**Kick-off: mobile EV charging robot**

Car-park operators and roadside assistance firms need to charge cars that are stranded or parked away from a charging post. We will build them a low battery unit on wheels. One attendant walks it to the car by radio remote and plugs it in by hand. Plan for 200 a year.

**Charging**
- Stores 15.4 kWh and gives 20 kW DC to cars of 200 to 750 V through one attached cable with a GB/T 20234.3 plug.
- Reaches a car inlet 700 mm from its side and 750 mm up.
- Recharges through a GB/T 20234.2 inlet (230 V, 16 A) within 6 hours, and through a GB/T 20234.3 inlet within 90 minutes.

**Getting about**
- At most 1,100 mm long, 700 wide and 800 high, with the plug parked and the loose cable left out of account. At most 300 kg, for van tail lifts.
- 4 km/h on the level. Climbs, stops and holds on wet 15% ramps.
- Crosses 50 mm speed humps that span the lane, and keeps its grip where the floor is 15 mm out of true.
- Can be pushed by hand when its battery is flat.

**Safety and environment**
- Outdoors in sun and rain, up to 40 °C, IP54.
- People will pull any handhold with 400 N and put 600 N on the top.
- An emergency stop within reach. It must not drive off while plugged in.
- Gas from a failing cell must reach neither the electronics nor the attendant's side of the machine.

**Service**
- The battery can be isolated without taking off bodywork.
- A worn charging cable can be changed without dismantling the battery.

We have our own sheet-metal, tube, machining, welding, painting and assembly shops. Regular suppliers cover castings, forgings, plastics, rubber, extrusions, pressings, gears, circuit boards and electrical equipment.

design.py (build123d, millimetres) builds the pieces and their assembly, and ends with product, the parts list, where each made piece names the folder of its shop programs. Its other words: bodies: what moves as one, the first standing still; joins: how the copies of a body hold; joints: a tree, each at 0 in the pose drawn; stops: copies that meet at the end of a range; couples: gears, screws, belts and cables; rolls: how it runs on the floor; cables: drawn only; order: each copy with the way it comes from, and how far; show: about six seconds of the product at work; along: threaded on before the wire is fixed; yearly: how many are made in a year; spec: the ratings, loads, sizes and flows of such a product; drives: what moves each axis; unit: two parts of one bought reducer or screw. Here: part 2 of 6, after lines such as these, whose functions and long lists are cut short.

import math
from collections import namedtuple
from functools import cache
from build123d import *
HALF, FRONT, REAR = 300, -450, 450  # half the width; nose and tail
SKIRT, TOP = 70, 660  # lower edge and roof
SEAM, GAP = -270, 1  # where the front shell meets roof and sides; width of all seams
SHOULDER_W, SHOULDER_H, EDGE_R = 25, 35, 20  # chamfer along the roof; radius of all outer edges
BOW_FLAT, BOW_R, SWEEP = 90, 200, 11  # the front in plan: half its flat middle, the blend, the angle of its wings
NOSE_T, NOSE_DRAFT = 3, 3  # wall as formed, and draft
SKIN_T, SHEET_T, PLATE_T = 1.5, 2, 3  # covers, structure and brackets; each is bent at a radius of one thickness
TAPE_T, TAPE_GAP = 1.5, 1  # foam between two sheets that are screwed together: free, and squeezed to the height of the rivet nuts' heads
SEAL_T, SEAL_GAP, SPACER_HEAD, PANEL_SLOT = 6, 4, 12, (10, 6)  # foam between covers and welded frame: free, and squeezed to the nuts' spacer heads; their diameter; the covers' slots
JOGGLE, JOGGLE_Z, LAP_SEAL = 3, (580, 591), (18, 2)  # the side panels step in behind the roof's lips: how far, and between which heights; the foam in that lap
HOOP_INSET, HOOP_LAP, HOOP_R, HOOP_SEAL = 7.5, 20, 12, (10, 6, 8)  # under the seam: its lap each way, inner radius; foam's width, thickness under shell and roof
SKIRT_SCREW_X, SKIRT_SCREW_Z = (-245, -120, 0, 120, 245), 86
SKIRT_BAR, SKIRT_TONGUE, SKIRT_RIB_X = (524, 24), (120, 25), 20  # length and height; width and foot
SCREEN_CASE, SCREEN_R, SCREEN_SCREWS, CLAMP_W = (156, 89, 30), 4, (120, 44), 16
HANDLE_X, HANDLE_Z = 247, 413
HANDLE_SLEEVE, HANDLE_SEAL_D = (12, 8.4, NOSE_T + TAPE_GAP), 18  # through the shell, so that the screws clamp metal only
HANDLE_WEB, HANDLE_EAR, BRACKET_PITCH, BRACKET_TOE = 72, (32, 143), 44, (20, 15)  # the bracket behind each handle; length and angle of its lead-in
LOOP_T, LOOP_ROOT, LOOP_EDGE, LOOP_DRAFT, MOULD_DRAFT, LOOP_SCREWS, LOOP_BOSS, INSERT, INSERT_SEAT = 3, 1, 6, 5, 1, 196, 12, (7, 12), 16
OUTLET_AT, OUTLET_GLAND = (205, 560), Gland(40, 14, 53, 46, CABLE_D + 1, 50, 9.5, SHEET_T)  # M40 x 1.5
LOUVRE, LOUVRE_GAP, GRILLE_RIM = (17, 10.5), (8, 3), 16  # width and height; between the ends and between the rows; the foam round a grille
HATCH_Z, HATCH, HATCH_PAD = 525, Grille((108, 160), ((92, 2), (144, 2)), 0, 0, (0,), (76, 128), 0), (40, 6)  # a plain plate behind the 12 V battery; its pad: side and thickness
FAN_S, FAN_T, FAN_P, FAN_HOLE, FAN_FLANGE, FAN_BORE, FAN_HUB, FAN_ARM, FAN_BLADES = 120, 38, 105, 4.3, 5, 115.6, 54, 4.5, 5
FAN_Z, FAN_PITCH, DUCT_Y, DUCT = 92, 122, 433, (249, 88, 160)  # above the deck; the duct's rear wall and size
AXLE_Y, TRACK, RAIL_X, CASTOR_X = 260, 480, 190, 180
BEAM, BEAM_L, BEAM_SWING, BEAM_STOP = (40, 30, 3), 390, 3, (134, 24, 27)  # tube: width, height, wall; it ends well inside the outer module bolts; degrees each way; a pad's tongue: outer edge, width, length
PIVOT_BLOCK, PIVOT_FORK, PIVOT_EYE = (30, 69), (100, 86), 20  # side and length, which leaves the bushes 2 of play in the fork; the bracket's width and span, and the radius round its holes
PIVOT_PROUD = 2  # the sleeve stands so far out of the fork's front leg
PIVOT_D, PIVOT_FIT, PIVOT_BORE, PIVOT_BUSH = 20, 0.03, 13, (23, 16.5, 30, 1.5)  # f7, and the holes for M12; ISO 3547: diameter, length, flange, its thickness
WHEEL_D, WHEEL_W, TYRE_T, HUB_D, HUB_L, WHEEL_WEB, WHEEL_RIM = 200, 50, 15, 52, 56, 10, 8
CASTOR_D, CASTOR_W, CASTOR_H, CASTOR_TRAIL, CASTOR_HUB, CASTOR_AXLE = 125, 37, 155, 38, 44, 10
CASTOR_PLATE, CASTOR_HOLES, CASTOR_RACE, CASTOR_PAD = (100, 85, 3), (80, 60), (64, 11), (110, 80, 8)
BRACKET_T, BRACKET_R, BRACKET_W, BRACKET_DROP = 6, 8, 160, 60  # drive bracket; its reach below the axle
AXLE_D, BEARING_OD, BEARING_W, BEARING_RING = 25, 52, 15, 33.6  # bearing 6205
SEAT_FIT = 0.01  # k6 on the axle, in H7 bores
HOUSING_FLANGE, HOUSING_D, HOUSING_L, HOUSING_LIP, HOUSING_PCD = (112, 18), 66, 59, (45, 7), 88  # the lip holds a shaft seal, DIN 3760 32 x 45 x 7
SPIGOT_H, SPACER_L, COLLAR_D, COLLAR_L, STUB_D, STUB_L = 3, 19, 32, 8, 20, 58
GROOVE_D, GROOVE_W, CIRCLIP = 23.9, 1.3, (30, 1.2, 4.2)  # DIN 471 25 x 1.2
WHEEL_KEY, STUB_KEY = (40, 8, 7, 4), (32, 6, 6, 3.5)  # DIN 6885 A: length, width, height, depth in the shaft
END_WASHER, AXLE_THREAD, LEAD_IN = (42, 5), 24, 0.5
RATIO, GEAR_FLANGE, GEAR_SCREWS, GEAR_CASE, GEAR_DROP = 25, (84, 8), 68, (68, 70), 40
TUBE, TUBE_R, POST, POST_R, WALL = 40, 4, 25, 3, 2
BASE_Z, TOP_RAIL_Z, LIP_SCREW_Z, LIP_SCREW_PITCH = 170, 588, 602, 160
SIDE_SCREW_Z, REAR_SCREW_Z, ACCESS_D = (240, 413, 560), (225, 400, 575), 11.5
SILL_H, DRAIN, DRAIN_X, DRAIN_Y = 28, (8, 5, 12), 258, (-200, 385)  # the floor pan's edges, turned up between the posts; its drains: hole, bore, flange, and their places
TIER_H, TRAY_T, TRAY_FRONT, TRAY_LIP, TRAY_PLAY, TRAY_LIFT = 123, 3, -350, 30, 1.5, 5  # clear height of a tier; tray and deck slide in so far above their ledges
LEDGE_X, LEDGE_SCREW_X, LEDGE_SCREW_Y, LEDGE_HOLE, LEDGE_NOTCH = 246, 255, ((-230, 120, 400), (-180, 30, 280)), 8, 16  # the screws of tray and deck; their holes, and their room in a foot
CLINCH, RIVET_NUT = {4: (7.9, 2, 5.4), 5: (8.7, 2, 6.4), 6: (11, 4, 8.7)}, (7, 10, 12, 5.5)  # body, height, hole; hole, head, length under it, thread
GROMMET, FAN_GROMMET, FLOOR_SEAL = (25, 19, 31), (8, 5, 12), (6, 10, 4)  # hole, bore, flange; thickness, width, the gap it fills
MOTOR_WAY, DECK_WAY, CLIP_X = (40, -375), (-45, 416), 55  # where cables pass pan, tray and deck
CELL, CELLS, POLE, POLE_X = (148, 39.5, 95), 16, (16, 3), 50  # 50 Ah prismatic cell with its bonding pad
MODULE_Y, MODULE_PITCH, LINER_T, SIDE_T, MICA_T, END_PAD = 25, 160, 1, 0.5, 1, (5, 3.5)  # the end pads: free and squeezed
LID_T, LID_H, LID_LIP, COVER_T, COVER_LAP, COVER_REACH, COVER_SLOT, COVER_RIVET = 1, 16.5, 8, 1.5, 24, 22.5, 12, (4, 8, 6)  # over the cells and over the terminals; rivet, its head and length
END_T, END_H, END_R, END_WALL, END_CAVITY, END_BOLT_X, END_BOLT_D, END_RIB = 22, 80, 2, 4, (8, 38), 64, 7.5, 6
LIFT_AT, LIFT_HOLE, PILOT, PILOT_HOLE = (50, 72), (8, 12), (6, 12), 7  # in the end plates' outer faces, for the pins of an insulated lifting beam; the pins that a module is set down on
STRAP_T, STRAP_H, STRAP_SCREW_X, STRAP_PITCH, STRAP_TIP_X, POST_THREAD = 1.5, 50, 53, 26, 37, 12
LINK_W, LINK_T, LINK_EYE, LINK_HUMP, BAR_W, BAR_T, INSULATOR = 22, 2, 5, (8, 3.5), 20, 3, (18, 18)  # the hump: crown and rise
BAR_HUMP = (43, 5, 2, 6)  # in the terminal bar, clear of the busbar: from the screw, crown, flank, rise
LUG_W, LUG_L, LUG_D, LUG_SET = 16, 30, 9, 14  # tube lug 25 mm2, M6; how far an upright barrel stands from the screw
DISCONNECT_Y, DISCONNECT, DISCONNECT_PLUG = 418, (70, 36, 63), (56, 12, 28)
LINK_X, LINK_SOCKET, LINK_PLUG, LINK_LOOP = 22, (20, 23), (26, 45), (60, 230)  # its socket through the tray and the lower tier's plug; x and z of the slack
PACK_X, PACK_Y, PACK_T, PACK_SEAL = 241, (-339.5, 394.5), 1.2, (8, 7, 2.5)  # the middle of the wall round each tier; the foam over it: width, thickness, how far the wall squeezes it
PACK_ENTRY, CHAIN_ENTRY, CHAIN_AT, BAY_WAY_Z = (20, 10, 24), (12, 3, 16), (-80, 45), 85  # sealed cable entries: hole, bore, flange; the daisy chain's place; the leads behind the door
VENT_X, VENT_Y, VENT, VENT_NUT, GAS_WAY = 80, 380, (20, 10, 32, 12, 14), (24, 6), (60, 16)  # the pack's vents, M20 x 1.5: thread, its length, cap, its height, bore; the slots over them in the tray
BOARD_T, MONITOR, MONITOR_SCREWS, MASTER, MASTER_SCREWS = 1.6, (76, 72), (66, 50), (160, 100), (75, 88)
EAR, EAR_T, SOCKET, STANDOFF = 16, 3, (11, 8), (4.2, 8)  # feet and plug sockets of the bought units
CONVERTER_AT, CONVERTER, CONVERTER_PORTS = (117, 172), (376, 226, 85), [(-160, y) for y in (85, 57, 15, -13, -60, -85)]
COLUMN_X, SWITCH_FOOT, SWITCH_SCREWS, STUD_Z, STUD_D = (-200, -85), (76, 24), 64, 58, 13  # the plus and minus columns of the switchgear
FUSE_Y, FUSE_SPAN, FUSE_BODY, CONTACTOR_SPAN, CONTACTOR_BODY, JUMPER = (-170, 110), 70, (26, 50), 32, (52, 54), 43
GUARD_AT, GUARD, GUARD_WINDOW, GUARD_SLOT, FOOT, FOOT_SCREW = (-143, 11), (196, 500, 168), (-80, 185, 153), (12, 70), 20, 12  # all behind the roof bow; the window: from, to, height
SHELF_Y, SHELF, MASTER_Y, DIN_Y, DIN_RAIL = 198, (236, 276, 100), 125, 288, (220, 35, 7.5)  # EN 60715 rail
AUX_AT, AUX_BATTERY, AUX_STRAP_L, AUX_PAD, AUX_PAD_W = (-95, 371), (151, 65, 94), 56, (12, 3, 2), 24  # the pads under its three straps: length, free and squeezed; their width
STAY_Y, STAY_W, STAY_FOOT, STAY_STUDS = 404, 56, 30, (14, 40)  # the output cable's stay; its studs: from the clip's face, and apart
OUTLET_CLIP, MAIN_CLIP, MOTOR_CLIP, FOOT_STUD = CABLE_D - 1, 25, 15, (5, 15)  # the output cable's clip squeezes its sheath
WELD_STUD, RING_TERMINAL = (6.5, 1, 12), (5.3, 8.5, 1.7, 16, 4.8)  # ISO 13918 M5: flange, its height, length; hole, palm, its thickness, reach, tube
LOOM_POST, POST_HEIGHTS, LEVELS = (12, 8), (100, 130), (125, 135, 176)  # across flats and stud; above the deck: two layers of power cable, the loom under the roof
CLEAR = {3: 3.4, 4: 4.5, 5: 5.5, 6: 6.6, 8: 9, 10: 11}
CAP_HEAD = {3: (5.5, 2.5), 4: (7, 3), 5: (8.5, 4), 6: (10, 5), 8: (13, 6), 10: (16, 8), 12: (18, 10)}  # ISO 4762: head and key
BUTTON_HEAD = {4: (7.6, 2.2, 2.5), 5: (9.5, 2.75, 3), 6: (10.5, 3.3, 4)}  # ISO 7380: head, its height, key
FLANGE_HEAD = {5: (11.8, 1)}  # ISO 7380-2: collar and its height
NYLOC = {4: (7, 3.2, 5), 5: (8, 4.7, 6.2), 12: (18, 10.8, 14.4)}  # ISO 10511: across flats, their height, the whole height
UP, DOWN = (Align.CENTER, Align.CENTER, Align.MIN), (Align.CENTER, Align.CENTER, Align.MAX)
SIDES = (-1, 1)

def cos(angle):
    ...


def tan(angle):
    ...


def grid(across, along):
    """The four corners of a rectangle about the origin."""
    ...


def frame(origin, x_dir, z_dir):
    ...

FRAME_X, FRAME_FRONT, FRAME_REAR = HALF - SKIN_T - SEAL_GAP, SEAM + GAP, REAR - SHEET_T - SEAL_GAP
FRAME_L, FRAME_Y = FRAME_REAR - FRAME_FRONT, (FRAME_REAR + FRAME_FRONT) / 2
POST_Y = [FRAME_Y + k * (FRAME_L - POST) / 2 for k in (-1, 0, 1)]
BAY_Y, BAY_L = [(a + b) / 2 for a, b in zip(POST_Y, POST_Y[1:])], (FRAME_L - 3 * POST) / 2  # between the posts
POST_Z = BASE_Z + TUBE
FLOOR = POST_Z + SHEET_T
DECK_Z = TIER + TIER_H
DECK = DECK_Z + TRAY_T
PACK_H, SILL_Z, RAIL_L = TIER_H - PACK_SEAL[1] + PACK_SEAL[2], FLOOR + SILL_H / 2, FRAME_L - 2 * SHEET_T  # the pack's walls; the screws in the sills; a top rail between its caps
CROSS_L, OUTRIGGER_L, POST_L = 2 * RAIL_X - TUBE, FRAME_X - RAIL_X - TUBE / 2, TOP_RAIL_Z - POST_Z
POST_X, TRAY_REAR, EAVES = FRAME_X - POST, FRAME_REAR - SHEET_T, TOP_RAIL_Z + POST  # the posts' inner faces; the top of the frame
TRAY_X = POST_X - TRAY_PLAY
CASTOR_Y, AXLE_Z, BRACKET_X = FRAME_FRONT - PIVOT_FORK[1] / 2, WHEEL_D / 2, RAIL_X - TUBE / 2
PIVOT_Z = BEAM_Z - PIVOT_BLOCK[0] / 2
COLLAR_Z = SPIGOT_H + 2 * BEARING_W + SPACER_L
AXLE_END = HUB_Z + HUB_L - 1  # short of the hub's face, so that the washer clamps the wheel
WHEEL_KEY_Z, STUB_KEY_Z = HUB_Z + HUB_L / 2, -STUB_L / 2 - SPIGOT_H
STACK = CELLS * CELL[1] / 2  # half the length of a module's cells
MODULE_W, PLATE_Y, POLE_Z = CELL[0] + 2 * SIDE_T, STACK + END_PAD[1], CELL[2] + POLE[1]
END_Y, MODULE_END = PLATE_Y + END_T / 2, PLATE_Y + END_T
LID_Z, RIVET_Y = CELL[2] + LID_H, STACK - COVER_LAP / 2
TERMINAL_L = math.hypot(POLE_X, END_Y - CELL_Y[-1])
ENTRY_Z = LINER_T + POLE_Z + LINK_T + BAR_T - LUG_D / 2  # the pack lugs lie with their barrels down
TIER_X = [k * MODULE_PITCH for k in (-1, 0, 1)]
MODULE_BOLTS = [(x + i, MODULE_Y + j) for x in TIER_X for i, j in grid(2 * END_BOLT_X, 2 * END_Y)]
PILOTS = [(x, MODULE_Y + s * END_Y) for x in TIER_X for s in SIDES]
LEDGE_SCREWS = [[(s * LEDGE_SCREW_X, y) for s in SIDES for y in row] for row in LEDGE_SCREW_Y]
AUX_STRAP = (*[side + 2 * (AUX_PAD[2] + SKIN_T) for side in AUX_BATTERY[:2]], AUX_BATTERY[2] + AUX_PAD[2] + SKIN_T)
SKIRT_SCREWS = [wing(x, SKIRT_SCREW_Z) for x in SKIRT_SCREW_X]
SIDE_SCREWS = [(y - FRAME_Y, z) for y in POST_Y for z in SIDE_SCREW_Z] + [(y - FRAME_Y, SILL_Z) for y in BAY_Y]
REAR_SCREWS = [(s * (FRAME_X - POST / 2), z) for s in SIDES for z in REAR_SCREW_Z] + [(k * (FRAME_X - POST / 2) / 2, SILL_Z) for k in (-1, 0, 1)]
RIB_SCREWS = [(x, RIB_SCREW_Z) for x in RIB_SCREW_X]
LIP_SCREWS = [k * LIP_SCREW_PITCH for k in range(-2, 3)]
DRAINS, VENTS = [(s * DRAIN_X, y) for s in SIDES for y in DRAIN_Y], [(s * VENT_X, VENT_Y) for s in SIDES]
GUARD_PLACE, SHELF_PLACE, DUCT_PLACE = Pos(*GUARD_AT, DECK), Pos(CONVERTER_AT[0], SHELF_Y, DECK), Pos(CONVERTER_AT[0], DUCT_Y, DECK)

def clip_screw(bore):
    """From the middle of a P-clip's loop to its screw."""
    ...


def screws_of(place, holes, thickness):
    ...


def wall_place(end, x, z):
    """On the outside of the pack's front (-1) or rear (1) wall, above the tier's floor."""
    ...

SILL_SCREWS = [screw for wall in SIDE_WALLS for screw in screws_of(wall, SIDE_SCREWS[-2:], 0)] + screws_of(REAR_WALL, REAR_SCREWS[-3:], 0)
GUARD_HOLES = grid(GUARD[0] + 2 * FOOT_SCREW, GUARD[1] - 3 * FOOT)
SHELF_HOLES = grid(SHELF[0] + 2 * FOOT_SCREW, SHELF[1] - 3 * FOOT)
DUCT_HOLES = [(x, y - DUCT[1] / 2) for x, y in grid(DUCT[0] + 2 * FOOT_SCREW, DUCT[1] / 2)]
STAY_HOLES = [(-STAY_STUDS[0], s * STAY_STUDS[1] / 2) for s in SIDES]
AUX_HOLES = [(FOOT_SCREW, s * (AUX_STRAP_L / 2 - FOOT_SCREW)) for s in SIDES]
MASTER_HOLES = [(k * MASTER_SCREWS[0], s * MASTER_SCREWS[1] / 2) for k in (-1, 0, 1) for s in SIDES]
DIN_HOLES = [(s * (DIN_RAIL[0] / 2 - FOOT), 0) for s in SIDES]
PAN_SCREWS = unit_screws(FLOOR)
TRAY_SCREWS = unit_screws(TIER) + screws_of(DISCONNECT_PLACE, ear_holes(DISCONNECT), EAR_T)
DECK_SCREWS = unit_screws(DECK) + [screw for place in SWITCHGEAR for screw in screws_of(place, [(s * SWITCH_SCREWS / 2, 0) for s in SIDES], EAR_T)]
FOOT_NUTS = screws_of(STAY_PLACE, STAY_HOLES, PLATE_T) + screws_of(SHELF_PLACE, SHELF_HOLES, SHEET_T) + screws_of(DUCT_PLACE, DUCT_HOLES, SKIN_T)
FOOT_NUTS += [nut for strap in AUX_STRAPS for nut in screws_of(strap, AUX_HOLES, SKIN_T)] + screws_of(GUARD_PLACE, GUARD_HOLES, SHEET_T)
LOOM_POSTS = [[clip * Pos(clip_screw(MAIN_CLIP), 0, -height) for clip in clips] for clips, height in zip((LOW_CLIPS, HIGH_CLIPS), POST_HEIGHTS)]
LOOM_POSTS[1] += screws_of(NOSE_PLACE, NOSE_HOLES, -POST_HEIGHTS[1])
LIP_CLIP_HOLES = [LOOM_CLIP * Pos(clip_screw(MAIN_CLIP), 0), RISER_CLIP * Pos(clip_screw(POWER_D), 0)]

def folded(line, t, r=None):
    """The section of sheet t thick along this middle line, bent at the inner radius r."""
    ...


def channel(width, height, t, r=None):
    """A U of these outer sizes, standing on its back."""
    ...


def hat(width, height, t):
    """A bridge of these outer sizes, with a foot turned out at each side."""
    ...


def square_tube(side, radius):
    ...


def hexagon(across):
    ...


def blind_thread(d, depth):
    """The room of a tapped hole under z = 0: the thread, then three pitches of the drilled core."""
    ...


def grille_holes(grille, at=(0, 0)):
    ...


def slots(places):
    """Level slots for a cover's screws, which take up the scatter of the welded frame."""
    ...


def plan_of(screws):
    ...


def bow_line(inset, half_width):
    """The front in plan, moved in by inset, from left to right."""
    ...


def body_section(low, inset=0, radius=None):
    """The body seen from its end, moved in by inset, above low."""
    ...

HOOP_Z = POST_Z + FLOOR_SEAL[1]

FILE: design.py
@cache
def make_skirt_bracket():
    """It follows the inside of the skirt, and hangs from the floor pan by a tongue."""
    t, y, top = SHEET_T, FRONT + NOSE_T + SHEET_T / 2, FLOOR - 1.5 * SHEET_T
    with BuildPart() as bracket:
        extrude(Plane.XY.offset(SKIRT_SCREW_Z) * folded(bow_line(NOSE_T + t / 2, SKIRT_BAR[0] / 2), t, BOW_R - NOSE_T - t), amount=SKIRT_BAR[1] / 2, both=True)
        extrude(Plane.YZ * folded([(y, SKIRT_SCREW_Z), (y, top), (y + SKIRT_TONGUE[1], top)], t), amount=SKIRT_TONGUE[0] / 2, both=True)
        with Locations(*SKIRT_SCREWS):
            Hole(CLINCH[4][2] / 2, 3 * NOSE_T)
    return bracket.part


@cache
def make_skirt_rib():
    """It carries a knock on the skirt, and the nose of the floor pan, to the beam bracket and the front cross member."""
    nose, foot, back = FRONT + NOSE_T + SHEET_T, POST_Z - SHEET_T, FRAME_FRONT - PIVOT_FORK[1]
    heel = nose + SKIRT_TONGUE[1]
    with BuildPart() as rib:
        with BuildSketch(Plane.YZ):
            Polygon((nose, SKIRT_SCREW_Z), (nose + FOOT, SKIRT_SCREW_Z), (back, BASE_Z + TUBE_R), (back, POST_Z), (heel, POST_Z), (heel, foot),
                    (nose + 2 * SHEET_T, foot), (nose, foot - 2 * SHEET_T), align=None)
        extrude(amount=PLATE_T / 2, both=True)
    return rib.part


@cache
def make_screen_clamp():
    """Its back lies on the screen's case, and its legs on the inside of the fascia draw the bezel onto its gasket."""
    with BuildPart() as clamp:
        extrude(Plane.XZ * channel(SCREEN_CASE[0] + 6 * SHEET_T, SCREEN_CASE[2] - TAPE_GAP - NOSE_T + SHEET_T, SHEET_T), amount=CLAMP_W / 2, both=True)
        with GridLocations(SCREEN_SCREWS[0], 0, 2, 1):
            Hole(CLEAR[4] / 2)
    return clamp.part


# The frame; each tube runs along z from 0
@cache
def make_base_rail():
    with BuildPart() as rail:
        extrude(square_tube(TUBE, TUBE_R), amount=FRAME_L)
    return rail.part


@cache
def make_cross_member():
    with BuildPart() as member:
        extrude(square_tube(TUBE, TUBE_R), amount=CROSS_L)
        with Locations(*[frame((0, -TUBE / 2, CROSS_L / 2 + s * CLIP_X), (1, 0, 0), (0, -1, 0)) for s in SIDES]):
            Hole(RIVET_NUT[0] / 2, 2 * WALL)  # for cable clips
    return member.part


@cache
def make_outrigger():
    with BuildPart() as outrigger:
        extrude(square_tube(TUBE, TUBE_R), amount=OUTRIGGER_L)
    return outrigger.part


POST_BOLT_Z = [HANDLE_Z + s * BRACKET_PITCH / 2 for s in SIDES]


@cache
def make_post():
    """Its outer face looks along +x."""
    with BuildPart() as post:
        extrude(square_tube(POST, POST_R), amount=POST_L)
        for x, d in ((POST / 2, ACCESS_D), (-POST / 2, CLEAR[6])):
            with Locations(*[frame((x, 0, z - POST_Z), (0, 1, 0), (1, 0, 0)) for z in POST_BOLT_Z]):
                Hole(d / 2, 2 * WALL)
        for (x, y), heights in (((1, 0), SIDE_SCREW_Z), ((0, 1), REAR_SCREW_Z), ((0, -1), REAR_SCREW_Z)):  # front and back, so that one post serves left and right
            with Locations(*[frame((x * POST / 2, y * POST / 2, z - POST_Z), (0, 0, 1), (x, y, 0)) for z in heights]):
                Hole(RIVET_NUT[0] / 2, 2 * WALL)
    return post.part


@cache
def make_top_rail():
    with BuildPart() as rail:
        extrude(square_tube(POST, POST_R), amount=RAIL_L)
        with Locations(*[frame((POST / 2, LIP_SCREW_Z - TOP_RAIL_Z - POST / 2, RAIL_L / 2 + z), (0, 1, 0), (1, 0, 0)) for z in LIP_SCREWS]):
            Hole(RIVET_NUT[0] / 2, 2 * WALL)
    return rail.part


@cache
def make_rail_cap():
    """Welded all round, it shuts a top rail's mouth against the gutter and the rear seam."""
    with BuildPart() as cap:
        with BuildSketch():
            RectangleRounded(POST, POST, GAP)
        extrude(amount=SHEET_T)
    return cap.part


@cache
def make_ledge():
    """The right one, about its middle plane; turned over, it is the left one. Its free holes let the driver through to the ledge below."""
    with BuildPart() as ledge:
        with BuildSketch():
            with Locations((LEDGE_X, FRAME_FRONT)):
                Rectangle(FRAME_X - GAP - LEDGE_X, TRAY_REAR - FRAME_FRONT, align=(Align.MIN, Align.MIN))
            with Locations(*[(POST_X, y) for y in POST_Y]):
                Rectangle(POST, POST + GAP, align=(Align.MIN, Align.CENTER), mode=Mode.SUBTRACT)
        extrude(amount=PLATE_T / 2, both=True)
        with Locations(*[(LEDGE_SCREW_X, y) for row in LEDGE_SCREW_Y for y in row]):
            Hole(CLINCH[6][2] / 2)
    return ledge.part


@cache
def make_castor_beam():
    """It rocks under the nose, so that both drive wheels keep their load on an uneven floor."""
    width, height, wall = BEAM
    with BuildPart() as beam:
        with BuildSketch():
            RectangleRounded(width, height, 2 * wall)
            RectangleRounded(width - 2 * wall, height - 2 * wall, wall, mode=Mode.SUBTRACT)
        extrude(amount=BEAM_L)
    return beam.part


@cache
def make_pivot_block():
    side, length = PIVOT_BLOCK
    with BuildPart() as block:
        Box(side, side, length)
        Hole(PIVOT_BUSH[0] / 2)
    return block.part


@cache
def make_beam_bracket():
    """Its back lies under the floor pan on z = 0, and the bolt runs along y. The sleeve slides through the front leg, which is reamed H7 after welding."""
    (width, span), drop = PIVOT_FORK, POST_Z - PIVOT_Z
    with BuildPart() as bracket:
        extrude(Plane.YZ * Rot(0, 0, 180) * channel(span, drop + PIVOT_EYE + GAP, BRACKET_T, BRACKET_R), amount=width / 2, both=True)
        with BuildSketch(Plane.XZ) as side:
            with Locations((0, -drop)):
                Circle(PIVOT_EYE)
            Rectangle(width, 2 * FOOT)
            make_hull()
        extrude(amount=span, both=True, mode=Mode.INTERSECT)
        with Locations(frame((0, 0, -drop), (1, 0, 0), (0, 1, 0))):
            Hole(PIVOT_BORE / 2)
        with Locations(frame((0, -span / 2, -drop), (1, 0, 0), (0, -1, 0))):
            Hole(PIVOT_D / 2, BRACKET_T)
    return bracket.part


@cache
def make_castor_pad():
    """The right one, about its middle plane; its tongue meets the front cross member at the end of the beam's swing."""
    (length, width, t), (edge, wide, reach) = CASTOR_PAD, BEAM_STOP
    with BuildPart() as pad:
        with BuildSketch() as plan:
            Rectangle(length, width)
            with Locations((edge - CASTOR_X, 0)):
                Rectangle(wide, width / 2 + reach, align=(Align.MAX, Align.MIN))
            fillet(plan.vertices(), t / 2)
        extrude(amount=t / 2, both=True)
        with GridLocations(*CASTOR_HOLES, 2, 2):
            Hole(8 / 2)  # M8
    return pad.part


@cache
def make_drive_bracket():
    """About the axle; the housing's flange bears on z = 0, and +y is up."""
    with BuildPart() as bracket:
        extrude(Plane.XZ.offset(BRACKET_DROP) * channel(BRACKET_W, TUBE, BRACKET_T, BRACKET_R), amount=BASE_Z - AXLE_Z + BRACKET_DROP, dir=(0, 1, 0))
        Hole(HOUSING_D / 2 + 0.2)
        with PolarLocations(HOUSING_PCD / 2, 4):
            Hole(CLEAR[10] / 2)
    return bracket.part


def nose_plan(inset, back):
    """The front shell in plan, moved in by inset, ahead of back."""
    side = lambda y: HALF - inset / cos(NOSE_DRAFT) - (SEAM - y) * tan(NOSE_DRAFT)
    corner = side(bow_line(inset, 0)[-1][1]) / (1 - tan(SWEEP) * tan(NOSE_DRAFT))
    with BuildSketch() as plan:
        Polygon(*bow_line(inset, corner), (side(back), back), (-side(back), back), align=None)
        fillet(plan.vertices().group_by(Axis.Y)[1], EDGE_R - inset)
        fillet(plan.vertices().group_by(Axis.Y)[0], BOW_R - inset)
    return plan.sketch


@cache
def make_floor_pan():
    """Between the posts its edges are turned up to sills, on which the covers' seals bear."""
    t = SHEET_T
    sill = folded([(-2 * POST, t / 2), (-t / 2, t / 2), (-t / 2, t + SILL_H)], t)
    with BuildPart() as pan:
        with BuildSketch():
            add(nose_plan(NOSE_T + FLOOR_SEAL[2], FRAME_FRONT))
            with Locations((0, FRAME_FRONT)):
                Rectangle(2 * (POST_X - GAP), FRAME_L - POST, align=(Align.CENTER, Align.MIN))
            with Locations(*[(s * (FRAME_X - POST / 2), POST_Y[0]) for s in SIDES]):  # the posts stand on the outriggers
                Rectangle(POST + 2 * GAP, POST + 2 * GAP, mode=Mode.SUBTRACT)
        extrude(amount=t)
        for s in SIDES:
            for y in BAY_Y:
                extrude(Plane((s * FRAME_X, y, 0), (s, 0, 0), (0, -s, 0)) * sill, amount=BAY_L / 2 - GAP, both=True)
        extrude(Plane((0, FRAME_REAR, 0), (0, 1, 0), (1, 0, 0)) * sill, amount=POST_X - GAP, both=True)
        with Locations(*[Pos(0, 0, -POST_Z) * screw for screw in SILL_SCREWS]):
            Hole(RIVET_NUT[0] / 2, 2 * (SEAL_GAP + t))
        with Locations(*MODULE_BOLTS):
            Hole(CLINCH[6][2] / 2)
        with Locations(*PILOTS):
            Hole(PILOT[0] / 2)
        with Locations(*[(s * MOTOR_WAY[0], MOTOR_WAY[1]) for s in SIDES]):
            Hole(GROMMET[0] / 2)
        with Locations(*plan_of(PAN_SCREWS)):
            Hole(CLINCH[5][2] / 2)
        with Locations(*DRAINS):
            Hole(DRAIN[0] / 2)
        with Locations(*VENTS):
            Hole(VENT[0] / 2 + 0.1)
    return pan.part


def pack_wall(end):
    """One end of a tier's wall with one side, front (-1) or rear (1); it stands on z = 0. Tray and deck are the lids, so that no cooling air reaches the cells."""
    t, near, far = PACK_T, PACK_Y[end > 0], PACK_Y[end < 0]
    with BuildPart() as wall:
        extrude(folded([(-end * (PACK_X + t / 2), near), (end * PACK_X, near), (end * PACK_X, far + end * t / 2)], t, 2 * t), amount=PACK_H, dir=(0, 0, 1))
        with Locations(wall_place(end, end * MODULE_PITCH, ENTRY_Z)):
            Hole(PACK_ENTRY[0] / 2, 2 * t)
        if end > 0:
            with Locations(wall_place(end, *CHAIN_AT)):
                Hole(CHAIN_ENTRY[0] / 2, 2 * t)
    return wall.part


@cache
def make_pack_front_wall():
    return pack_wall(-1)


@cache
def make_pack_rear_wall():
    return pack_wall(1)


@cache
def plain_tray():
    """The pan that battery tray and deck share, with its underside on z = 0. It slides in from behind, on its ledges."""
    t, length, middle = TRAY_T, TRAY_REAR - TRAY_FRONT, (TRAY_REAR + TRAY_FRONT) / 2
    with BuildPart() as tray:
        extrude(Plane.XZ.offset(-middle) * channel(2 * TRAY_X, TRAY_LIP, t), amount=length / 2, both=True)
        with Locations((0, TRAY_FRONT), (0, TRAY_REAR)):  # reliefs beside the end flanges
            Box(2 * (TRAY_X - 3 * t), 6 * t, 4 * t, mode=Mode.SUBTRACT)
        extrude(Plane.YZ * Pos(middle, 0) * channel(length, TRAY_LIP, t), amount=TRAY_X - 4 * t, both=True)
    return tray.part


@cache
def make_battery_tray():
    with BuildPart() as tray:
        add(plain_tray())
        with Locations(*MODULE_BOLTS):
            Hole(CLINCH[6][2] / 2)
        with Locations(*PILOTS):
            Hole(PILOT[0] / 2)
        with Locations(*LEDGE_SCREWS[0]):
            Hole(LEDGE_HOLE / 2)
        with Locations(DECK_WAY, (MODULE_PITCH + LINK_X, DISCONNECT_Y)):
            Hole(GROMMET[0] / 2)
        with BuildSketch():  # gas from the upper tier goes down to the vents
            with Locations(*VENTS):
                SlotOverall(*GAS_WAY)
        extrude(amount=TRAY_T, mode=Mode.SUBTRACT)
        with Locations(*plan_of(TRAY_SCREWS)):
            Hole(CLINCH[5][2] / 2)
    return tray.part


@cache
def make_equipment_deck():
    with BuildPart() as deck:
        add(plain_tray())
        with Locations((AUX_AT[0], TRAY_REAR)):  # the 12 V battery slides through the rear lip
            Box(HATCH.window[0], 6 * TRAY_T, TRAY_LIP, align=UP, mode=Mode.SUBTRACT)
        with Locations(DECK_WAY):
            Hole(GROMMET[0] / 2)
        with Locations(*LEDGE_SCREWS[1]):
            Hole(LEDGE_HOLE / 2)
        with Locations(*plan_of(DECK_SCREWS + LOOM_POSTS[0] + LOOM_POSTS[1])):
            Hole(CLINCH[5][2] / 2)
        with Locations(*plan_of(FOOT_NUTS)):
            Hole(FOOT_STUD[0] / 2)
        with Locations(*[Pos(0, 0, -DECK_Z) * hole for hole in LIP_CLIP_HOLES]):
            Hole(CLINCH[5][2] / 2, 1.5 * TRAY_T)
    return deck.part


# The drive; z runs out along the axle from the housing's inner face, and x points forward
@cache
def make_bearing_housing():
    flange_r, flange_l, bore_r, lip_r, c = HOUSING_FLANGE[0] / 2, HOUSING_FLANGE[1], BEARING_OD / 2, HOUSING_LIP[0] / 2, LEAD_IN
    with BuildPart() as housing:
        with BuildSketch(Plane.XZ):
            Polygon((bore_r + c, 0), (flange_r - c, 0), (flange_r, c), (flange_r, flange_l), (HOUSING_D / 2, flange_l), (HOUSING_D / 2, HOUSING_L - 2 * c), (HOUSING_D / 2 - 2 * c, HOUSING_L),
                    (lip_r, HOUSING_L), (lip_r, HOUSING_L - HOUSING_LIP[1]), (bore_r, HOUSING_L - HOUSING_LIP[1]), (bore_r, c), align=None)
        revolve(axis=Axis.Z)
        with PolarLocations(HOUSING_PCD / 2, 4):
            Hole(10 / 2)  # M10
        with GridLocations(GEAR_SCREWS, GEAR_SCREWS, 2, 2):
            Hole(6 / 2)  # M6
    return housing.part


def keyway(key, z, shaft_d):
    """The place of a key: on the floor of its keyway, on the +x side of the shaft."""
    return frame((shaft_d / 2 - key[3], 0, z), (0, 0, 1), (1, 0, 0))


KEYWAYS = [(WHEEL_KEY, keyway(WHEEL_KEY, WHEEL_KEY_Z, AXLE_D)), (STUB_KEY, keyway(STUB_KEY, STUB_KEY_Z, STUB_D))]
STUB_END, SEAT_START = -STUB_L - SPIGOT_H, -2 * LEAD_IN
STUB_FIT, SEAT_D, HUB_FIT = STUB_D - 2 * SEAT_FIT, AXLE_D + SEAT_FIT, AXLE_D - 2 * SEAT_FIT


@cache
def make_stub_axle():
    stub, seat, collar, hub, c = STUB_FIT / 2, SEAT_D / 2, COLLAR_D / 2, HUB_FIT / 2, LEAD_IN
    with BuildPart() as axle:
        with BuildSketch(Plane.XZ):
            Polygon((0, STUB_END), (stub - c, STUB_END), (stub, STUB_END + c), (stub, SEAT_START), (seat - c, SEAT_START), (seat, SEAT_START + c), (seat, COLLAR_Z), (collar - c, COLLAR_Z), (collar, COLLAR_Z + 3 * c),
                    (collar, COLLAR_Z + COLLAR_L), (hub, COLLAR_Z + COLLAR_L), (hub, AXLE_END - c), (hub - c, AXLE_END), (0, AXLE_END), align=None)
            with Locations((GROOVE_D / 2, SPIGOT_H)):
                Rectangle(GROOVE_W, GROOVE_W, align=(Align.MIN, Align.MAX), mode=Mode.SUBTRACT)
        revolve(axis=Axis.Z)
        for (length, width, height, _), place in KEYWAYS:
            with BuildSketch(Plane(place)):
                SlotOverall(length, width)
            extrude(amount=height, mode=Mode.SUBTRACT)
        with Locations((0, 0, AXLE_END)):
            add(blind_thread(10, AXLE_THREAD), mode=Mode.SUBTRACT)
    return axle.part


def sleeve(outer, inner, length):
    with BuildPart() as tube:
        Cylinder(outer / 2, length, align=UP)
        Hole(inner / 2)
    return tube.part


INNER_SPACER, OUTER_SPACER = (COLLAR_D, AXLE_D + 0.2, SPACER_L), (BEARING_OD - 0.2, HOUSING_LIP[0] + 1, SPACER_L)


@cache
def make_inner_spacer():
    return sleeve(*INNER_SPACER)


@cache
def make_outer_spacer():
    return sleeve(*OUTER_SPACER)


@cache
def make_end_washer():
    return sleeve(END_WASHER[0], CLEAR[10], END_WASHER[1])


PIVOT_SLEEVE = (PIVOT_D - PIVOT_FIT, PIVOT_BORE, PIVOT_FORK[1] - BRACKET_T + PIVOT_PROUD)


@cache
def make_pivot_sleeve():
    """The bolt clamps it against the fork's rear leg alone, whatever the fork's width, and the beam's bushes turn on it."""
    with BuildPart() as journal:
        add(sleeve(*PIVOT_SLEEVE))
        chamfer(journal.edges().group_by(Axis.Z)[-1].sort_by(SortBy.RADIUS)[-1], LEAD_IN)
    return journal.part

# The battery modules
def end_plate_section():
    """The extruded profile: the end pad bears on y = 0, and two ribs carry the monitor board."""
    with BuildSketch() as section:
        RectangleRounded(MODULE_W, END_T, END_R, align=(Align.CENTER, Align.MIN))
        with Locations(*[(s * MONITOR_SCREWS[0] / 2, END_T) for s in SIDES]):
            Rectangle(END_RIB, END_RIB, align=(Align.CENTER, Align.MIN))
        with Locations(*[(s * sum(END_CAVITY) / 2, END_T / 2) for s in SIDES]):
            RectangleRounded(END_CAVITY[1] - END_CAVITY[0], END_T - 2 * END_WALL, END_R, mode=Mode.SUBTRACT)
        with Locations(*[(s * END_BOLT_X, END_T / 2) for s in SIDES]):
            Circle(END_BOLT_D / 2, mode=Mode.SUBTRACT)
    return section.sketch


@cache
def make_end_plate():
    face = frame((0, END_T, END_H / 2), (-1, 0, 0), (0, 1, 0))
    with BuildPart() as plate:
        extrude(end_plate_section(), amount=END_H)
        with Locations(*screws_of(face, grid(2 * STRAP_SCREW_X, STRAP_PITCH), 0)):
            Hole(6 / 2)  # M6
        with Locations(*screws_of(face, grid(*MONITOR_SCREWS), 0)):
            Hole(3 / 2, END_RIB + 1)  # M3
        with Locations((0, END_T / 2, END_H)):  # for the terminal post
            add(blind_thread(6, POST_THREAD), mode=Mode.SUBTRACT)
        with Locations(*screws_of(face, [(s * LIFT_AT[0], LIFT_AT[1] - END_H / 2) for s in SIDES], 0)):
            Hole(LIFT_HOLE[0] / 2, LIFT_HOLE[1])
        with Locations((0, END_T / 2)):
            Hole(PILOT_HOLE / 2, PILOT[1])
    return plate.part


@cache
def make_module_strap():
    """About the module's middle, on its +x side."""
    x, y = (MODULE_W + STRAP_T) / 2, MODULE_END + STRAP_T / 2
    with BuildPart() as strap:
        extrude(folded([(STRAP_TIP_X, -y), (x, -y), (x, y), (STRAP_TIP_X, y)], STRAP_T, END_R), amount=STRAP_H / 2, both=True)
        with Locations(*[frame((STRAP_SCREW_X, 0, s * STRAP_PITCH / 2), (1, 0, 0), (0, 1, 0)) for s in SIDES]):
            Hole(CLEAR[6] / 2)
    return strap.part


@cache
def make_module_liner():
    with BuildPart() as liner:
        with BuildSketch():
            RectangleRounded(MODULE_W, 2 * MODULE_END, END_R)
        extrude(amount=-LINER_T)
        with GridLocations(END_BOLT_X, 2 * END_Y, 3, 2):
            Hole(END_BOLT_D / 2)
    return liner.part


@cache
def make_side_sheet():
    """It keeps the strap off the cells' wrap."""
    with BuildPart() as sheet:
        with BuildSketch():
            RectangleRounded(CELL[2], 2 * PLATE_Y, END_R)
        extrude(amount=SIDE_T)
    return sheet.part


def lid_section():
    """The extruded profile: its two lips are taped to the cells' shoulders."""
    x, t = (CELL[0] - LID_T) / 2, LID_T
    return folded([(LID_LIP - x, t / 2), (-x, t / 2), (-x, LID_H - t / 2), (x, LID_H - t / 2), (x, t / 2), (x - LID_LIP, t / 2)], t)


@cache
def make_module_lid():
    """It covers poles, links and taps, and is open at its ends for the cells' vents."""
    with BuildPart() as lid:
        extrude(Plane.XZ * lid_section(), amount=STACK, both=True)
        with GridLocations(0, 2 * RIVET_Y, 1, 2):
            Hole(COVER_RIVET[0] / 2)
    return lid.part


COVER_HOLES = [(x, RIVET_Y) for x in TIER_X]


@cache
def make_terminal_cover():
    """Over the terminals and busbars at one end of a tier, about the tier's middle; it lies on the lids at z = 0."""
    t, half, y, drop = COVER_T, MODULE_PITCH + MODULE_W / 2 + COVER_T, END_Y + COVER_REACH, LID_Z - END_H
    with BuildPart() as cover:
        extrude(Plane.YZ * folded([(STACK - COVER_LAP, t / 2), (y + t / 2, t / 2), (y + t / 2, -drop)], t), amount=half - t, both=True)
        extrude(Plane.XZ.offset(t - y) * Pos(0, t) * Rot(0, 0, 180) * channel(2 * (half + t), drop, t), amount=y - t - STACK + COVER_LAP)
        with BuildSketch(Plane.XZ.offset(-y)):  # for the tier's lug
            with Locations((MODULE_PITCH, -drop)):
                SlotOverall(2 * (ENTRY_Z - LINER_T - END_H) + COVER_SLOT, COVER_SLOT, rotation=90)
        extrude(amount=-t, mode=Mode.SUBTRACT)
        with Locations(*COVER_HOLES):
            Hole(CLEAR[COVER_RIVET[0]] / 2)
    return cover.part


def flat_bar(span, width, t, first, second):
    """A bar with round ends, from a hole at the origin to one along +x."""
    with BuildPart() as bar:
        with BuildSketch():
            with Locations((span / 2, 0)):
                SlotCenterToCenter(span, width)
            Circle(first / 2, mode=Mode.SUBTRACT)
            with Locations((span, 0)):
                Circle(second / 2, mode=Mode.SUBTRACT)
        extrude(amount=t)
    return bar.part


LINK_BENDS = [CELL[1] / 2 + s * (LINK_HUMP[0] / 2 + k * LINK_HUMP[1]) for s, k in ((-1, 1), (-1, 0), (1, 0), (1, 1))]


@cache
def make_cell_link():
    """Its hump gives when the cells swell."""
    t, rise = LINK_T, LINK_HUMP[1]
    line = [(-LINK_W, t / 2), *[(x, t / 2 + k * rise) for x, k in zip(LINK_BENDS, (0, 1, 1, 0))], (CELL[1] + LINK_W, t / 2)]
    with BuildPart() as link:
        extrude(Plane.XZ * folded(line, t), amount=LINK_W, both=True)
        add(flat_bar(CELL[1], LINK_W, t + rise, LINK_EYE, LINK_EYE), mode=Mode.INTERSECT)
    return link.part


@cache
def make_terminal_bar():
    """Ten foils, press welded at both ends and loose in the hump, which follows the end cell as the stack swells; drawn as one."""
    t, (middle, crown, flank, rise) = LINK_T, BAR_HUMP
    hump = [(middle + s * (crown / 2 + k * flank), t / 2 + (1 - k) * rise) for s, k in ((-1, 1), (-1, 0), (1, 0), (1, 1))]
    with BuildPart() as bar:
        extrude(Plane.XZ * folded([(-LINK_W, t / 2), *hump, (TERMINAL_L + LINK_W, t / 2)], t), amount=LINK_W, both=True)
        add(flat_bar(TERMINAL_L, LINK_W, t + rise, CLEAR[6], LINK_EYE), mode=Mode.INTERSECT)
    return bar.part


@cache
def make_module_busbar():
    return flat_bar(MODULE_PITCH, BAR_W, BAR_T, CLEAR[6], CLEAR[6])


@cache
def make_switchgear_busbar():
    return flat_bar(JUMPER, BAR_W, BAR_T, CLEAR[6], CLEAR[6])


def bare_board(size, holes):
    with BuildPart() as board:
        with BuildSketch():
            Rectangle(*size)
            with Locations(*holes):
                Circle(3.2 / 2, mode=Mode.SUBTRACT)  # for M3
        extrude(amount=BOARD_T)
    return board.part


@cache
def make_monitor_board():
    return bare_board(MONITOR, grid(*MONITOR_SCREWS))


@cache
def make_master_board():
    return bare_board(MASTER, MASTER_HOLES)


# Sheet metal on the deck
def foot_notches(place):
    """The room round the deck's own screws, open outward, seen from a piece on the deck."""
    with BuildPart() as room:
        with BuildSketch():
            with Locations(*[(x + math.copysign(FOOT / 2, x) - place.position.X, y - place.position.Y) for x, y in LEDGE_SCREWS[1]]):
                SlotCenterToCenter(FOOT, LEDGE_NOTCH)
        extrude(amount=SHEET_T)
    return room.part


@cache
def make_switchgear_guard():
    """With the roof off it lifts straight out: window and slots are open below."""
    (width, length, height), t, (start, end, clear) = GUARD, SHEET_T, GUARD_WINDOW
    front = -length / 2 - 1.5 * t
    with BuildPart() as guard:
        extrude(Plane.XZ * hat(width, height, t), amount=length / 2, both=True)
        extrude(Plane.YZ * folded([(0, height - t / 2), (front, height - t / 2), (front, 2 * t)], t), amount=width / 2 - 3 * t, both=True)
        with BuildSketch(Plane.YZ):  # the cables to the converter pass here
            with Locations(((start + end) / 2 - GUARD_AT[1], 0)):
                RectangleRounded(end - start, 2 * clear, FOOT)
        extrude(amount=width, mode=Mode.SUBTRACT)
        with BuildSketch(Plane.XZ.offset(-front)):  # and the pack's two here
            with Locations(*[(x - GUARD_AT[0], 0) for x in COLUMN_X]):
                SlotOverall(2 * GUARD_SLOT[1], GUARD_SLOT[0], rotation=90)
        extrude(amount=t, both=True, mode=Mode.SUBTRACT)
        with Locations(*GUARD_HOLES):
            Hole(CLEAR[5] / 2)
        add(foot_notches(GUARD_PLACE), mode=Mode.SUBTRACT)
    return guard.part


@cache
def make_control_shelf():
    with BuildPart() as shelf:
        extrude(Plane.XZ * hat(SHELF[0], SHELF[2], SHEET_T), amount=SHELF[1] / 2, both=True)
        with Locations(*SHELF_HOLES):
            Hole(CLEAR[5] / 2)
        add(foot_notches(SHELF_PLACE), mode=Mode.SUBTRACT)
        with Locations(*[(x, y + MASTER_Y - SHELF_Y) for x, y in MASTER_HOLES]):
            Hole(STANDOFF[0] / 2)
        with Locations(*[(x, DIN_Y - SHELF_Y) for x, _ in DIN_HOLES]):
            Hole(CLINCH[5][2] / 2)
    return shelf.part


FANS = [frame((s * FAN_PITCH / 2, 0, FAN_Z), (1, 0, 0), (0, -1, 0)) for s in SIDES]
FAN_WAYS = [(s * FAN_PITCH / 2, -FAN_T / 2, DUCT[2]) for s in SIDES]


@cache
def make_fan_duct():
    """The fans bear on y = 0; the hood reaches forward over the converter's tail."""
    (width, depth, height), t = DUCT, SKIN_T
    x = (width - t) / 2
    with BuildPart() as duct:
        extrude(Plane.XY.offset(3 * t) * folded([(-x, -depth), (-x, t / 2), (x, t / 2), (x, -depth)], t), amount=height - 6 * t)
        extrude(Plane.YZ * folded([(t / 2, FAN_Z), (t / 2, height - t / 2), (t / 2 - depth, height - t / 2), (t / 2 - depth, CONVERTER[2] + 2)], t), amount=width / 2 - 3 * t, both=True)
        for s in SIDES:
            extrude(Plane.XZ.offset(depth / 2 + 2 * t) * folded([(s * x, FOOT), (s * x, t / 2), (s * (width / 2 + FOOT), t / 2)], t), amount=depth / 2 - 2 * t, both=True)
        with Locations(*FANS):
            Hole(FAN_BORE / 2 - 1, 2 * t)
            with GridLocations(FAN_P, FAN_P, 2, 2):
                Hole(CLEAR[4] / 2, 2 * t)
        with Locations(*FAN_WAYS):
            Hole(FAN_GROMMET[0] / 2, 2 * t)
        with Locations(*DUCT_HOLES):
            Hole(CLEAR[5] / 2)
    return duct.part


STAY_CLIP = frame((0, 0, OUTLET_AT[1] - DECK), (0, 0, -1), (1, 0, 0))


@cache
def make_cable_stay():
    """The clip of the output cable bears on x = 0."""
    t = PLATE_T
    with BuildPart() as stay:
        extrude(Plane.XZ * folded([(-STAY_FOOT, t / 2), (-t / 2, t / 2), (-t / 2, OUTLET_AT[1] - DECK + OUTLET_CLIP / 2)], t), amount=STAY_W / 2, both=True)
        with Locations(*STAY_HOLES):
            Hole(CLEAR[5] / 2)
        with Locations(STAY_CLIP * Pos(clip_screw(OUTLET_CLIP), 0)):
            Hole(CLINCH[5][2] / 2)
    return stay.part


@cache
def make_battery_strap():
    """One at each side of the 12 V battery and one ahead, so that it slides in under them from behind; the leg's outer face lies on x = 0."""
    height, t = AUX_STRAP[2], SKIN_T
    with BuildPart() as strap:
        extrude(Plane.XZ * folded([(-FOOT, height - t / 2), (-t / 2, height - t / 2), (-t / 2, t / 2), (FOOT, t / 2)], t), amount=AUX_STRAP_L / 2, both=True)
        with Locations(*AUX_HOLES):
            Hole(CLEAR[5] / 2)
    return strap.part


# Standard parts
@cache
def cap_screw(d, length):
    head, key = CAP_HEAD[d]
    with BuildPart() as screw:
        Cylinder(head / 2, d, align=UP)
        Cylinder(d / 2, length, align=DOWN)
        extrude(Plane.XY.offset(d) * hexagon(key), amount=-d / 2, mode=Mode.SUBTRACT)
    return screw.part


@cache
def washer_screw(d, length):
    """A cap screw with its captive conical spring washer."""
    with BuildPart() as screw:
        with Locations((0, 0, d / 4)):
            add(cap_screw(d, length + d / 4))
        Cylinder(d + 1, d / 4, align=UP)
    return screw.part


@cache
def button_screw(d, length):
    head, height, key = BUTTON_HEAD[d]
    with BuildPart() as screw:
        with BuildSketch(Plane.XZ):
            with BuildLine():
                Polyline((0.6 * key, height), (0, height), (0, -length), (d / 2, -length), (d / 2, 0), (head / 2, 0))
                RadiusArc((head / 2, 0), (0.6 * key, height), -0.6 * head)
            make_face()
        revolve(axis=Axis.Z)
        extrude(Plane.XY.offset(height) * hexagon(key), amount=-0.6 * height, mode=Mode.SUBTRACT)
    return screw.part


@cache
def flange_screw(d, length):
    """A button head on its collar."""
    collar, t = FLANGE_HEAD[d]
    with BuildPart() as screw:
        add(button_screw(d, length))
        Cylinder(collar / 2, t, align=UP)
    return screw.part


def hex_nut(across, d, height):
    with BuildPart() as nut:
        extrude(hexagon(across), amount=height)
        Hole(d / 2)
    return nut.part


@cache
def lock_nut(d):
    across, flats, height = NYLOC[d]
    with BuildPart() as nut:
        extrude(hexagon(across), amount=flats)
        Cylinder(0.45 * across, height, align=UP)
        Hole(d / 2)
    return nut.part


@cache
def make_earth_stud():
    flange, t, length = WELD_STUD
    with BuildPart() as stud:
        Cylinder(flange / 2, t, align=UP)
        Cylinder(5 / 2, length, align=UP)
    return stud.part


@cache
def ring_terminal(size):
    """Its palm lies on z = 0, and the wire leaves along +x."""
    hole, width, t, reach, tube = size
    with BuildPart() as terminal:
        add(flat_bar(width, width, t, hole, 1))
        with BuildSketch(Plane((width, 0, tube / 2 + 0.1), (0, 1, 0), (1, 0, 0))):
            Circle(tube / 2)
        extrude(amount=reach - width)
    return terminal.part


@cache
def clinch_pin(size):
    """A stud or pin whose head is pressed flush into the sheet's far face, on z = 0."""
    with BuildPart() as pin:
        Cylinder(size[0] / 2, size[1], align=UP)
        chamfer(pin.edges().group_by(Axis.Z)[-1], 0.6)
    return pin.part


@cache
def loom_post(height):
    across, stud = LOOM_POST
    with BuildPart() as post:
        extrude(hexagon(across), amount=height)
        Cylinder(5 / 2, stud, align=DOWN)  # M5
        with Locations((0, 0, height)):
            Hole(5 / 2, across)  # M5
    return post.part


@cache
def make_cover_rivet():
    """Its legs spread behind the lid when its pin is pushed home."""
    d, head, length = COVER_RIVET
    with BuildPart() as rivet:
        Cylinder(head / 2, COVER_T, align=UP)
        Cylinder(d / 2, length, align=DOWN)
    return rivet.part


@cache
def make_pivot_bush():
    """Its flange stands on z = 0."""
    d, length, flange, t = PIVOT_BUSH
    with BuildPart() as bush:
        Cylinder(flange / 2, t, align=UP)
        Cylinder(d / 2, length - t, align=DOWN)
        Hole(PIVOT_D / 2 + 0.01)
    return bush.part


@cache
def make_shaft_seal():
    """Open toward the bearing, which lies under z = 0."""
    d, width = HOUSING_LIP
    with BuildPart() as seal:
        add(sleeve(d, COLLAR_D, width))
        Cylinder(d / 2 - 2, width / 2, align=UP, mode=Mode.SUBTRACT)
    return seal.part


@cache
def clinch_nut(d):
    body, height, shank = CLINCH[d]
    with BuildPart() as nut:
        Cylinder(body / 2, height, align=UP)
        Cylinder(shank / 2, 0.9, align=DOWN)
        Hole(d / 2)
    return nut.part


@cache
def rivet_nut(head, height):
    """As sold; its thin neck folds behind the wall when it is set."""
    body, _, length, threaded_ = RIVET_NUT
    with BuildPart() as nut:
        Cylinder(head / 2, height, align=UP)
        Cylinder(body / 2, length, align=DOWN)
        Hole(5 / 2)
        Hole(CLEAR[5] / 2, length - threaded_)
    return nut.part


@cache
def make_drain():
    """Its lips, under the pan, open to water from above and shut against splashes and suction."""
    hole, bore, _ = DRAIN
    with BuildPart() as drain:
        add(grommet(DRAIN, SHEET_T))
        with Locations((0, 0, -2 * SHEET_T)):
            Cone(bore / 4, hole / 2, hole, align=DOWN)
    return drain.part


@cache
def make_pack_vent():
    """Its cap stands on z = 0. The membrane under it breathes, and bursts when a cell vents."""
    d, length, cap, height, bore = VENT
    with BuildPart() as vent:
        Cylinder(cap / 2, height, align=UP)
        extrude(hexagon(cap), amount=height / 3)
        Cylinder(d / 2, length, align=DOWN)
        with Locations((0, 0, height - SHEET_T)):
            Cylinder(bore / 2, height + length, align=DOWN, mode=Mode.SUBTRACT)
            Box(cap, bore, height / 3, align=DOWN, mode=Mode.SUBTRACT)
        with Locations((0, 0, height / 3)):
            Cylinder(bore / 2, 0.3, align=DOWN)
    return vent.part


@cache
def make_pack_vent_nut():
    return hex_nut(VENT_NUT[0], VENT[0], VENT_NUT[1])


@cache
def make_pack_seal():
    """Stuck under tray and deck, on z = 0, where the wall of the tier below squeezes it; drawn as it is when free."""
    (width, t, squeeze), size = PACK_SEAL, (2 * PACK_X, PACK_Y[1] - PACK_Y[0])
    with BuildPart() as seal:
        with BuildSketch(Plane.XY.offset(squeeze / 2)):
            with Locations((0, sum(PACK_Y) / 2)):
                Rectangle(*[side + width for side in size])
                Rectangle(*[side - width for side in size], mode=Mode.SUBTRACT)
        extrude(amount=-t)
    return seal.part


@cache
def make_handle_sleeve():
    return sleeve(*HANDLE_SLEEVE)


@cache
def make_handle_seal():
    return sleeve(HANDLE_SEAL_D, HANDLE_SLEEVE[0], TAPE_T)


@cache
def make_standoff():
    return sleeve(STANDOFF[0], 3, STANDOFF[1])


@cache
def make_loop_insert():
    with BuildPart() as insert:
        Cylinder(INSERT[0] / 2, INSERT[1], align=DOWN)
        Hole(6 / 2)
    return insert.part


@cache
def make_bearing_inner_ring():
    return sleeve(BEARING_RING, AXLE_D, BEARING_W)


@cache
def make_bearing_outer_ring():
    return sleeve(BEARING_OD, BEARING_RING + 0.6, BEARING_W)


@cache
def make_circlip():
    with BuildPart() as clip:
        add(sleeve(CIRCLIP[0], GROOVE_D, CIRCLIP[1]))
        Box(CIRCLIP[0], CIRCLIP[2], CIRCLIP[0], align=(Align.MIN, Align.CENTER, Align.CENTER), mode=Mode.SUBTRACT)
    return clip.part


@cache
def parallel_key(size):
    with BuildPart() as key:
        with BuildSketch():
            SlotOverall(*size[:2])
        extrude(amount=size[2])
    return key.part


@cache
def grommet(size, wall, *bores):
    """Open, or closed but for these bores: their places along x, and diameters."""
    hole, bore, flange = size
    with BuildPart() as ring_:
        Cylinder(flange / 2, wall, align=UP)
        with Locations((0, 0, -wall)):
            Cone(hole / 2, (hole + wall) / 2, wall, align=DOWN)
        Cylinder(hole / 2, wall, align=DOWN)
        for x, d in bores or [(0, bore)]:
            with Locations((x, 0)):
                Hole(d / 2)
    return ring_.part


@cache
def make_floor_seal():
    """Stuck inside the front shell, where the edge of the floor pan presses it."""
    with BuildPart() as seal:
        extrude(nose_plan(NOSE_T, SEAM), amount=FLOOR_SEAL[1])
        extrude(nose_plan(NOSE_T + FLOOR_SEAL[0], FRAME_FRONT), amount=FLOOR_SEAL[1], mode=Mode.SUBTRACT)
    return seal.part


def hoop_seal(low, thickness, sunk):
    """A strip of foam along the seam hoop, as it is when free."""
    with BuildPart() as seal:
        extrude(body_section(low, HOOP_INSET + sunk - thickness), amount=HOOP_SEAL[0] / 2, both=True)
        extrude(body_section(SKIRT, HOOP_INSET + sunk), amount=HOOP_SEAL[0], both=True, mode=Mode.SUBTRACT)
    return seal.part


@cache
def make_seam_seal():
    """The front shell's draft draws it tight."""
    return hoop_seal(HOOP_Z, HOOP_SEAL[1], GAP / 2)


@cache
def make_roof_seal():
    return hoop_seal(EAVES, HOOP_SEAL[2], GAP)


@cache
def grille_seal(grille):
    with BuildPart() as seal:
        with BuildSketch():
            Rectangle(*grille.size)
            Rectangle(*[side - 2 * GRILLE_RIM for side in grille.size], mode=Mode.SUBTRACT)
        extrude(amount=TAPE_T)
        with Locations(*grille_holes(grille)):
            Hole(RIVET_NUT[1] / 2 + 0.25)
    return seal.part


@cache
def make_side_seal():
    """Laid on the posts and the sills, and over the edge of the top rail; it is skived thin where the panel steps in."""
    (start, end), sill, thin, sunk = JOGGLE_Z, FLOOR + SILL_H, TAPE_T, (SEAL_T - SEAL_GAP) / 2
    with BuildPart() as seal:
        with BuildSketch(Plane.YZ):
            Polygon((FLOOR, -sunk), (start, -sunk), (end, 0), (EAVES - POST_R, 0), (EAVES, -POST_R), (EAVES, thin), (end, thin), (start, SEAL_T - sunk), (FLOOR, SEAL_T - sunk), align=None)
        extrude(amount=(FRAME_L - GAP) / 2, both=True)
        with Locations(*[(y - FRAME_Y, sill) for y in BAY_Y]):
            Box(BAY_L, TOP_RAIL_Z - sill, 2 * SEAL_T, align=(Align.CENTER, Align.MIN, Align.CENTER), mode=Mode.SUBTRACT)
        with Locations(*SIDE_SCREWS, *[(y, LIP_SCREW_Z) for y in LIP_SCREWS], *[(y - FRAME_Y, z) for y in POST_Y for z in POST_BOLT_Z]):
            Hole((SPACER_HEAD + GAP / 2) / 2)
    return seal.part


@cache
def make_lap_seal():
    """Stuck on a side panel's stepped top, where the roof's lip is drawn onto it."""
    width, t = LAP_SEAL
    with BuildPart() as seal:
        with BuildSketch():
            with Locations((0, EAVES)):
                Rectangle(FRAME_L, width, align=(Align.CENTER, Align.MAX))
            add(slots([(y, LIP_SCREW_Z) for y in LIP_SCREWS]), mode=Mode.SUBTRACT)
        extrude(amount=t)
    return seal.part


@cache
def make_rear_seal():
    """Stuck round the inside of the rear panel; it bears on posts, sill and roof rib, and butts against the side seals."""
    start, end = JOGGLE_Z
    with BuildPart() as seal:
        with BuildSketch():
            add(body_section(FLOOR, SKIN_T))
            add(body_section(FLOOR + SILL_H, POST + SKIN_T), mode=Mode.SUBTRACT)
            with BuildSketch(mode=Mode.PRIVATE) as step:  # round the side panels' tops
                Polygon((HALF - SKIN_T, start), (HALF - SKIN_T, EAVES), (HALF - SKIN_T - JOGGLE, EAVES), (HALF - SKIN_T - JOGGLE, end), align=None)
                mirror(about=Plane.YZ)
            add(step.sketch, mode=Mode.SUBTRACT)
        extrude(amount=-SEAL_T)
        with Locations(*REAR_SCREWS, *RIB_SCREWS):
            Hole((SPACER_HEAD + GAP / 2) / 2)
    return seal.part


@cache
def gland_body(size):
    with BuildPart() as body:
        extrude(hexagon(size.spanner), amount=0.6 * size.height)
        Cylinder(0.48 * size.spanner, size.height, align=UP)
        fillet(body.edges().group_by(Axis.Z)[-1], 0.2 * size.spanner)
        Cylinder(size.d / 2, size.thread, align=DOWN)
        Hole(size.bore / 2)
    return body.part


@cache
def gland_nut(size):
    return hex_nut(size.nut, size.d, size.nut_t)


@cache
def p_clip(bore):
    """Its legs lie on z = 0, the bundle runs along y, and the screw stands at +x."""
    r, reach = bore / 2 + EAR_T, clip_screw(bore)
    with BuildPart() as clip:
        with BuildSketch(Plane.XZ):
            with Locations((0, r)):
                Circle(r)
            Rectangle(reach + 2 * EAR_T, SHEET_T, align=(Align.MIN, Align.MIN))
            with Locations((0, r)):
                Circle(bore / 2, mode=Mode.SUBTRACT)
        extrude(amount=2 * EAR_T, both=True)
        with Locations((reach, 0)):
            Hole(CLEAR[5] / 2)
    return clip.part


@cache
def make_lug():
    """Its palm lies on z = 0, and the cable leaves along +x."""
    with BuildPart() as lug:
        add(flat_bar(LUG_SET, LUG_W, BAR_T, CLEAR[6], 1))
        with BuildSketch(Plane((LUG_SET, 0, LUG_D / 2), (0, 1, 0), (1, 0, 0))):
            Circle(LUG_D / 2 - 0.1)
        extrude(amount=LUG_L - LUG_SET)
    return lug.part


@cache
def make_upright_lug():
    with BuildPart() as lug:
        add(flat_bar(LUG_SET, LUG_W, BAR_T, CLEAR[6], 1))
        with Locations((LUG_SET, 0)):
            Cylinder(LUG_D / 2, LUG_L, align=UP)
    return lug.part


# Wheels and castors
@cache
def make_wheel_centre():
    """About the middle of its hub."""
    rim = WHEEL_D / 2 - TYRE_T
    with BuildPart() as centre:
        Cylinder(rim, WHEEL_W)
        Cylinder(rim - WHEEL_RIM, WHEEL_W, mode=Mode.SUBTRACT)
        Cylinder(rim - 1, WHEEL_WEB)
        Cylinder(HUB_D / 2, HUB_L)
        Hole(AXLE_D / 2)
        with PolarLocations((rim + HUB_D / 2 - WHEEL_RIM) / 2, 6):
            Hole(HUB_D / 4)
        Box(AXLE_D / 2 + WHEEL_KEY[2] - WHEEL_KEY[3] + 0.3, WHEEL_KEY[1], HUB_L, align=(Align.MIN, Align.CENTER, Align.CENTER), mode=Mode.SUBTRACT)
    return centre.part


@cache
def make_tyre():
    with BuildPart() as tyre:
        Cylinder(WHEEL_D / 2, WHEEL_W)
        fillet(tyre.edges().filter_by(GeomType.CIRCLE), TYRE_T / 3)
        Hole(WHEEL_D / 2 - TYRE_T)
    return tyre.part


CASTOR_AXIS = Location((0, CASTOR_TRAIL, CASTOR_D / 2 - CASTOR_H), (0, 90, 0))
CASTOR_CROWN = -CASTOR_PLATE[2] - CASTOR_RACE[1]


@cache
def make_castor_plate():
    t, (race, high) = CASTOR_PLATE[2], CASTOR_RACE
    with BuildPart() as plate:
        with BuildSketch():
            RectangleRounded(*CASTOR_PLATE[:2], 2.5 * t)
        extrude(amount=-t)
        with GridLocations(*CASTOR_HOLES, 2, 2):
            Hole(CLEAR[8] / 2)
        with Locations((0, 0, -t)):  # upper ball race and king pin
            Cone(0.46 * race, 0.36 * race, high / 2, align=DOWN)
            Cylinder(CASTOR_AXLE / 2 + 1, high + t + 0.2, align=DOWN)
        with Locations((0, 0, CASTOR_CROWN - t - 0.2)):
            Cylinder(0.9 * CASTOR_AXLE, t, align=DOWN)
    return plate.part
